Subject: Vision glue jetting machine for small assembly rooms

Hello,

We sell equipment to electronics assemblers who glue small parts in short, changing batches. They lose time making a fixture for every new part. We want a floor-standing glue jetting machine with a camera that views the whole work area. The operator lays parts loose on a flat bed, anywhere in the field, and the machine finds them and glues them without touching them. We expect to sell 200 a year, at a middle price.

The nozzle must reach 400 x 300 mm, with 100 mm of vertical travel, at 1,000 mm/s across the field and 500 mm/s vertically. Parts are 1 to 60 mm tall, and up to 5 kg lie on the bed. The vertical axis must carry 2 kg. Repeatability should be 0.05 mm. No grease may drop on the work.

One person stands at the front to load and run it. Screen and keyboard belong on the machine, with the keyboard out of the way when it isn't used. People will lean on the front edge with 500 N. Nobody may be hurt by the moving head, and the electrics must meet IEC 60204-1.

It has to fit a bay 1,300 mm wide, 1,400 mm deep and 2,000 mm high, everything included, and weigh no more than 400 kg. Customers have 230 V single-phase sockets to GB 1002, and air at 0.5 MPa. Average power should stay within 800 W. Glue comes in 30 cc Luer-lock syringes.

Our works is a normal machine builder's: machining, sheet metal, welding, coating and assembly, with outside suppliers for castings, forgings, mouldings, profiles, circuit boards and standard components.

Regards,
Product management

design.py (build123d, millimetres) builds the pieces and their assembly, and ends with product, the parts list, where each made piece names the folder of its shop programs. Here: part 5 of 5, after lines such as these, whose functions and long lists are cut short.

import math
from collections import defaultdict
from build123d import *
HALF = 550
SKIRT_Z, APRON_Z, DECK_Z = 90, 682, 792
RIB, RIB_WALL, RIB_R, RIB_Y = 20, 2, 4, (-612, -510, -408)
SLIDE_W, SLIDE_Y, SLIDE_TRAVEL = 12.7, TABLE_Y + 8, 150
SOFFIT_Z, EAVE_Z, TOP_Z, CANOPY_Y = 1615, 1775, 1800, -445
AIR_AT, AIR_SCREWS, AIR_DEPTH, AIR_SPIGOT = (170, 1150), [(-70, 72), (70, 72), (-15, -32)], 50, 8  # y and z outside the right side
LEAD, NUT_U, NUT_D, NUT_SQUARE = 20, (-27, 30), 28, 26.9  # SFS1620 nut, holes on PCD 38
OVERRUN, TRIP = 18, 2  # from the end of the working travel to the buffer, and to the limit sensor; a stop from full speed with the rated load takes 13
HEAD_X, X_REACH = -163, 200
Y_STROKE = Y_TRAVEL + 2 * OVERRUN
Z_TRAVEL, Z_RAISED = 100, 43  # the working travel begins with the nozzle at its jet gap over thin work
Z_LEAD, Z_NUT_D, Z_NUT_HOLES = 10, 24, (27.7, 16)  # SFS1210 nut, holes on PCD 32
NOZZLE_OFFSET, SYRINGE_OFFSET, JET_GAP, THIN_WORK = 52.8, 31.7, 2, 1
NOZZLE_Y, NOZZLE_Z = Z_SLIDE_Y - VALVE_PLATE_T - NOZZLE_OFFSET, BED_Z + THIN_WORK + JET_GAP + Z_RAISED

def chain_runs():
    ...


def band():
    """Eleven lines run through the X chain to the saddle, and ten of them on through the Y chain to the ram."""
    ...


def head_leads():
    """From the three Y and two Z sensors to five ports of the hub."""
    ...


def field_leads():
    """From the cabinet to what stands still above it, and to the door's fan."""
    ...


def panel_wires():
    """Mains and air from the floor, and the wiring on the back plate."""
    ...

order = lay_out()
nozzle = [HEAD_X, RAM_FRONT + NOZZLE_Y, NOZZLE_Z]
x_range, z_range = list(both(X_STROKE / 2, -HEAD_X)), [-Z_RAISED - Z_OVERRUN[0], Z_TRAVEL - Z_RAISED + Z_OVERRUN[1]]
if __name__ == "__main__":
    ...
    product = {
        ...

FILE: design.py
        "stops": [
            {"joint": "x", "at": x_range[0], "between": ["X ball nut-1", "Buffer-2"]},
            {"joint": "x", "at": x_range[1], "between": ["X ball nut-1", "Buffer-1"]},
            {"joint": "y", "at": -Y_STROKE, "between": ["Y ball nut-1", "Buffer-3"]},
            {"joint": "y", "at": 0, "between": ["Y ball nut-1", "Buffer-4"]},
            {"joint": "z", "at": z_range[0], "between": ["Z slide-1", "Z buffer-2"]},
            {"joint": "z", "at": z_range[1], "between": ["Z ball nut-1", "Z buffer-1"]},
            {"joint": "left door", "at": 0, "between": ["Left door-1", "Mullion-1"]},
            {"joint": "right door", "at": 0, "between": ["Right door-1", "Mullion-1"]},
            {"joint": "drawer", "at": 0, "between": ["Slide inner-1", "Slide outer-1"]},
            {"joint": "drawer", "at": SLIDE_TRAVEL, "between": ["Slide inner-1", "Slide outer-1"]},
        ],
        "couples": [  # right-handed screws, in degrees a millimetre
            {"follows": "x screw", "drive": "x", "ratio": -360 / LEAD, "between": ["X ball screw-1", "X ball nut-1"], "unit": True},
            {"follows": "y screw", "drive": "y", "ratio": 360 / LEAD, "between": ["Y ball screw-1", "Y ball nut-1"], "unit": True},
            {"follows": "z screw", "drive": "z", "ratio": -360 / Z_LEAD, "between": ["Z ball screw-1", "Z ball nut-1"], "unit": True},
            {"follows": "y motor", "drive": "y screw", "between": ["Y motor pulley-1", "Y screw pulley-1"], "belt": "Y belt-1"},
            {"follows": "z motor", "drive": "z screw", "between": ["Z motor pulley-1", "Z screw pulley-1"], "belt": "Z belt-1"},
            {"follows": "x chain", "drive": "x", "ratio": 0.5, "cable": True},  # the moving run pulls the bend along at half its speed
            {"follows": "y chain", "drive": "y", "ratio": 0.5, "cable": True},
        ],
        "drives": [  # thrust = 2 pi x torque / lead, at 90% for a screw and 95% for a belt
            {"joint": "x", "by": ["Servo stator-1", "Servo rotor-1"], "rated": 355, "peak": 1050, "speed": 1000},
            {"joint": "y", "by": ["Servo stator-2", "Servo rotor-2"], "rated": 340, "peak": 1000, "speed": 1000},
            {"joint": "z", "by": ["Z servo stator-1", "Z servo rotor-1"], "rated": 170, "peak": 500, "speed": 500, "brake": True},
        ],
        "tools": [{"on": "Nozzle-1", "at": nozzle, "payload_kg": 2}],
        # 230 V AC, 10 A: cord, mains terminals, isolator, breaker, filter, power terminals; from there contactor, 24 V supply, and the sockets of PC and monitor.
        # Earth: from the mains terminals to back plate, frame, housing and the earth bar, and from the frame to each door; from the bar to each drive, the base plate, the saddle's cable tray and the ram.
        # 230 V AC, 9 A, behind the contactor: the X and Y drives (2.8 A, 8.4 A peak to each motor) and the Z drive (1.1 A, 3.3 A peak).
        # 24 V DC, 10 A, from the supply: interface board (1 A), safety relay and contactor coil (0.4 A), jet controller (0.9 A), light controller (2.2 A).
        # X motor and encoder: X drive, two cables through the base plate's right way. Y and Z motors and encoders: their drives, four lines in the chains. Motor cores are 0.5 mm2.
        # Z brake: its own line from the board's first output, which the Z drive's brake output switches, so it closes whenever that drive has no torque. Dump valve: the second output. Door fan: the fan plug.
        # X sensors: board inputs 1 to 3. Y and Z sensors: inputs 4 to 8, by five ports of the hub and its line of seven cores. Start, from the safety relay: input 9. Nozzle-height beam: input 10.
        # Jet valve: its own line of six cores from the jet controller, for solenoid, heater and PT100. Light panels: light controller. Camera: the PC, powered over Ethernet.
        # Start keys: a two-hand control on the safety relay. The axes run only while both are held; when one is let go the relay orders each drive's quick stop, and takes off both its STO channels 0.1 s later.
        # Stop button: two channels to the relay, which does the same, drops the contactor and the board's outputs, and so closes the brake and dumps the air.
        # Reset: the relay stays off until the button is freed, the contactor's mirror contact has closed, and both keys have been pressed and let go.
        "cables": band() + chain_runs() + head_leads() + field_leads() + panel_wires(),  # they are tied in looms, and the ties aren't drawn
        "order": order,
        "show": [
            {"move": {"x": 20, "y": -80}, "seconds": 0.6},
            {"move": {"z": -Z_RAISED}, "seconds": 0.4},
            {"move": {"y": -280}, "seconds": 0.8},
            {"move": {"x": 340}, "seconds": 1},
            {"move": {"y": -80}, "seconds": 0.8},
            {"move": {"x": 160, "y": -200}, "seconds": 0.8},
            {"move": {"z": 40}, "seconds": 0.5},
            {"move": {"x": 0, "y": -OVERRUN, "z": 0}, "seconds": 1},
        ],
        "carries": [{"on": ["Bed-1"], "newtons": 50}],
        "spec": {
            "grams": 350000,
            "size": [2 * HALF + AIR_DEPTH, None, TOP_Z],
            "volts": 230,
            "watts": 800,
            "loads": [{"on": "Deck-1", "newtons": 500, "way": [0, 0, -1], "at": [0, RIB_Y[1], DECK_Z]}],  # an operator who leans on the table
            "flows": [{"of": "glue", "bar": 3, "in": [HEAD_X, nozzle[1] - SYRINGE_OFFSET, NOZZLE_Z + 155], "out": [*nozzle[:2], NOZZLE_Z + 1], "bore": 0.5}],  # the valve's needle shuts this way, and its orifice is 0.2
        },
    }
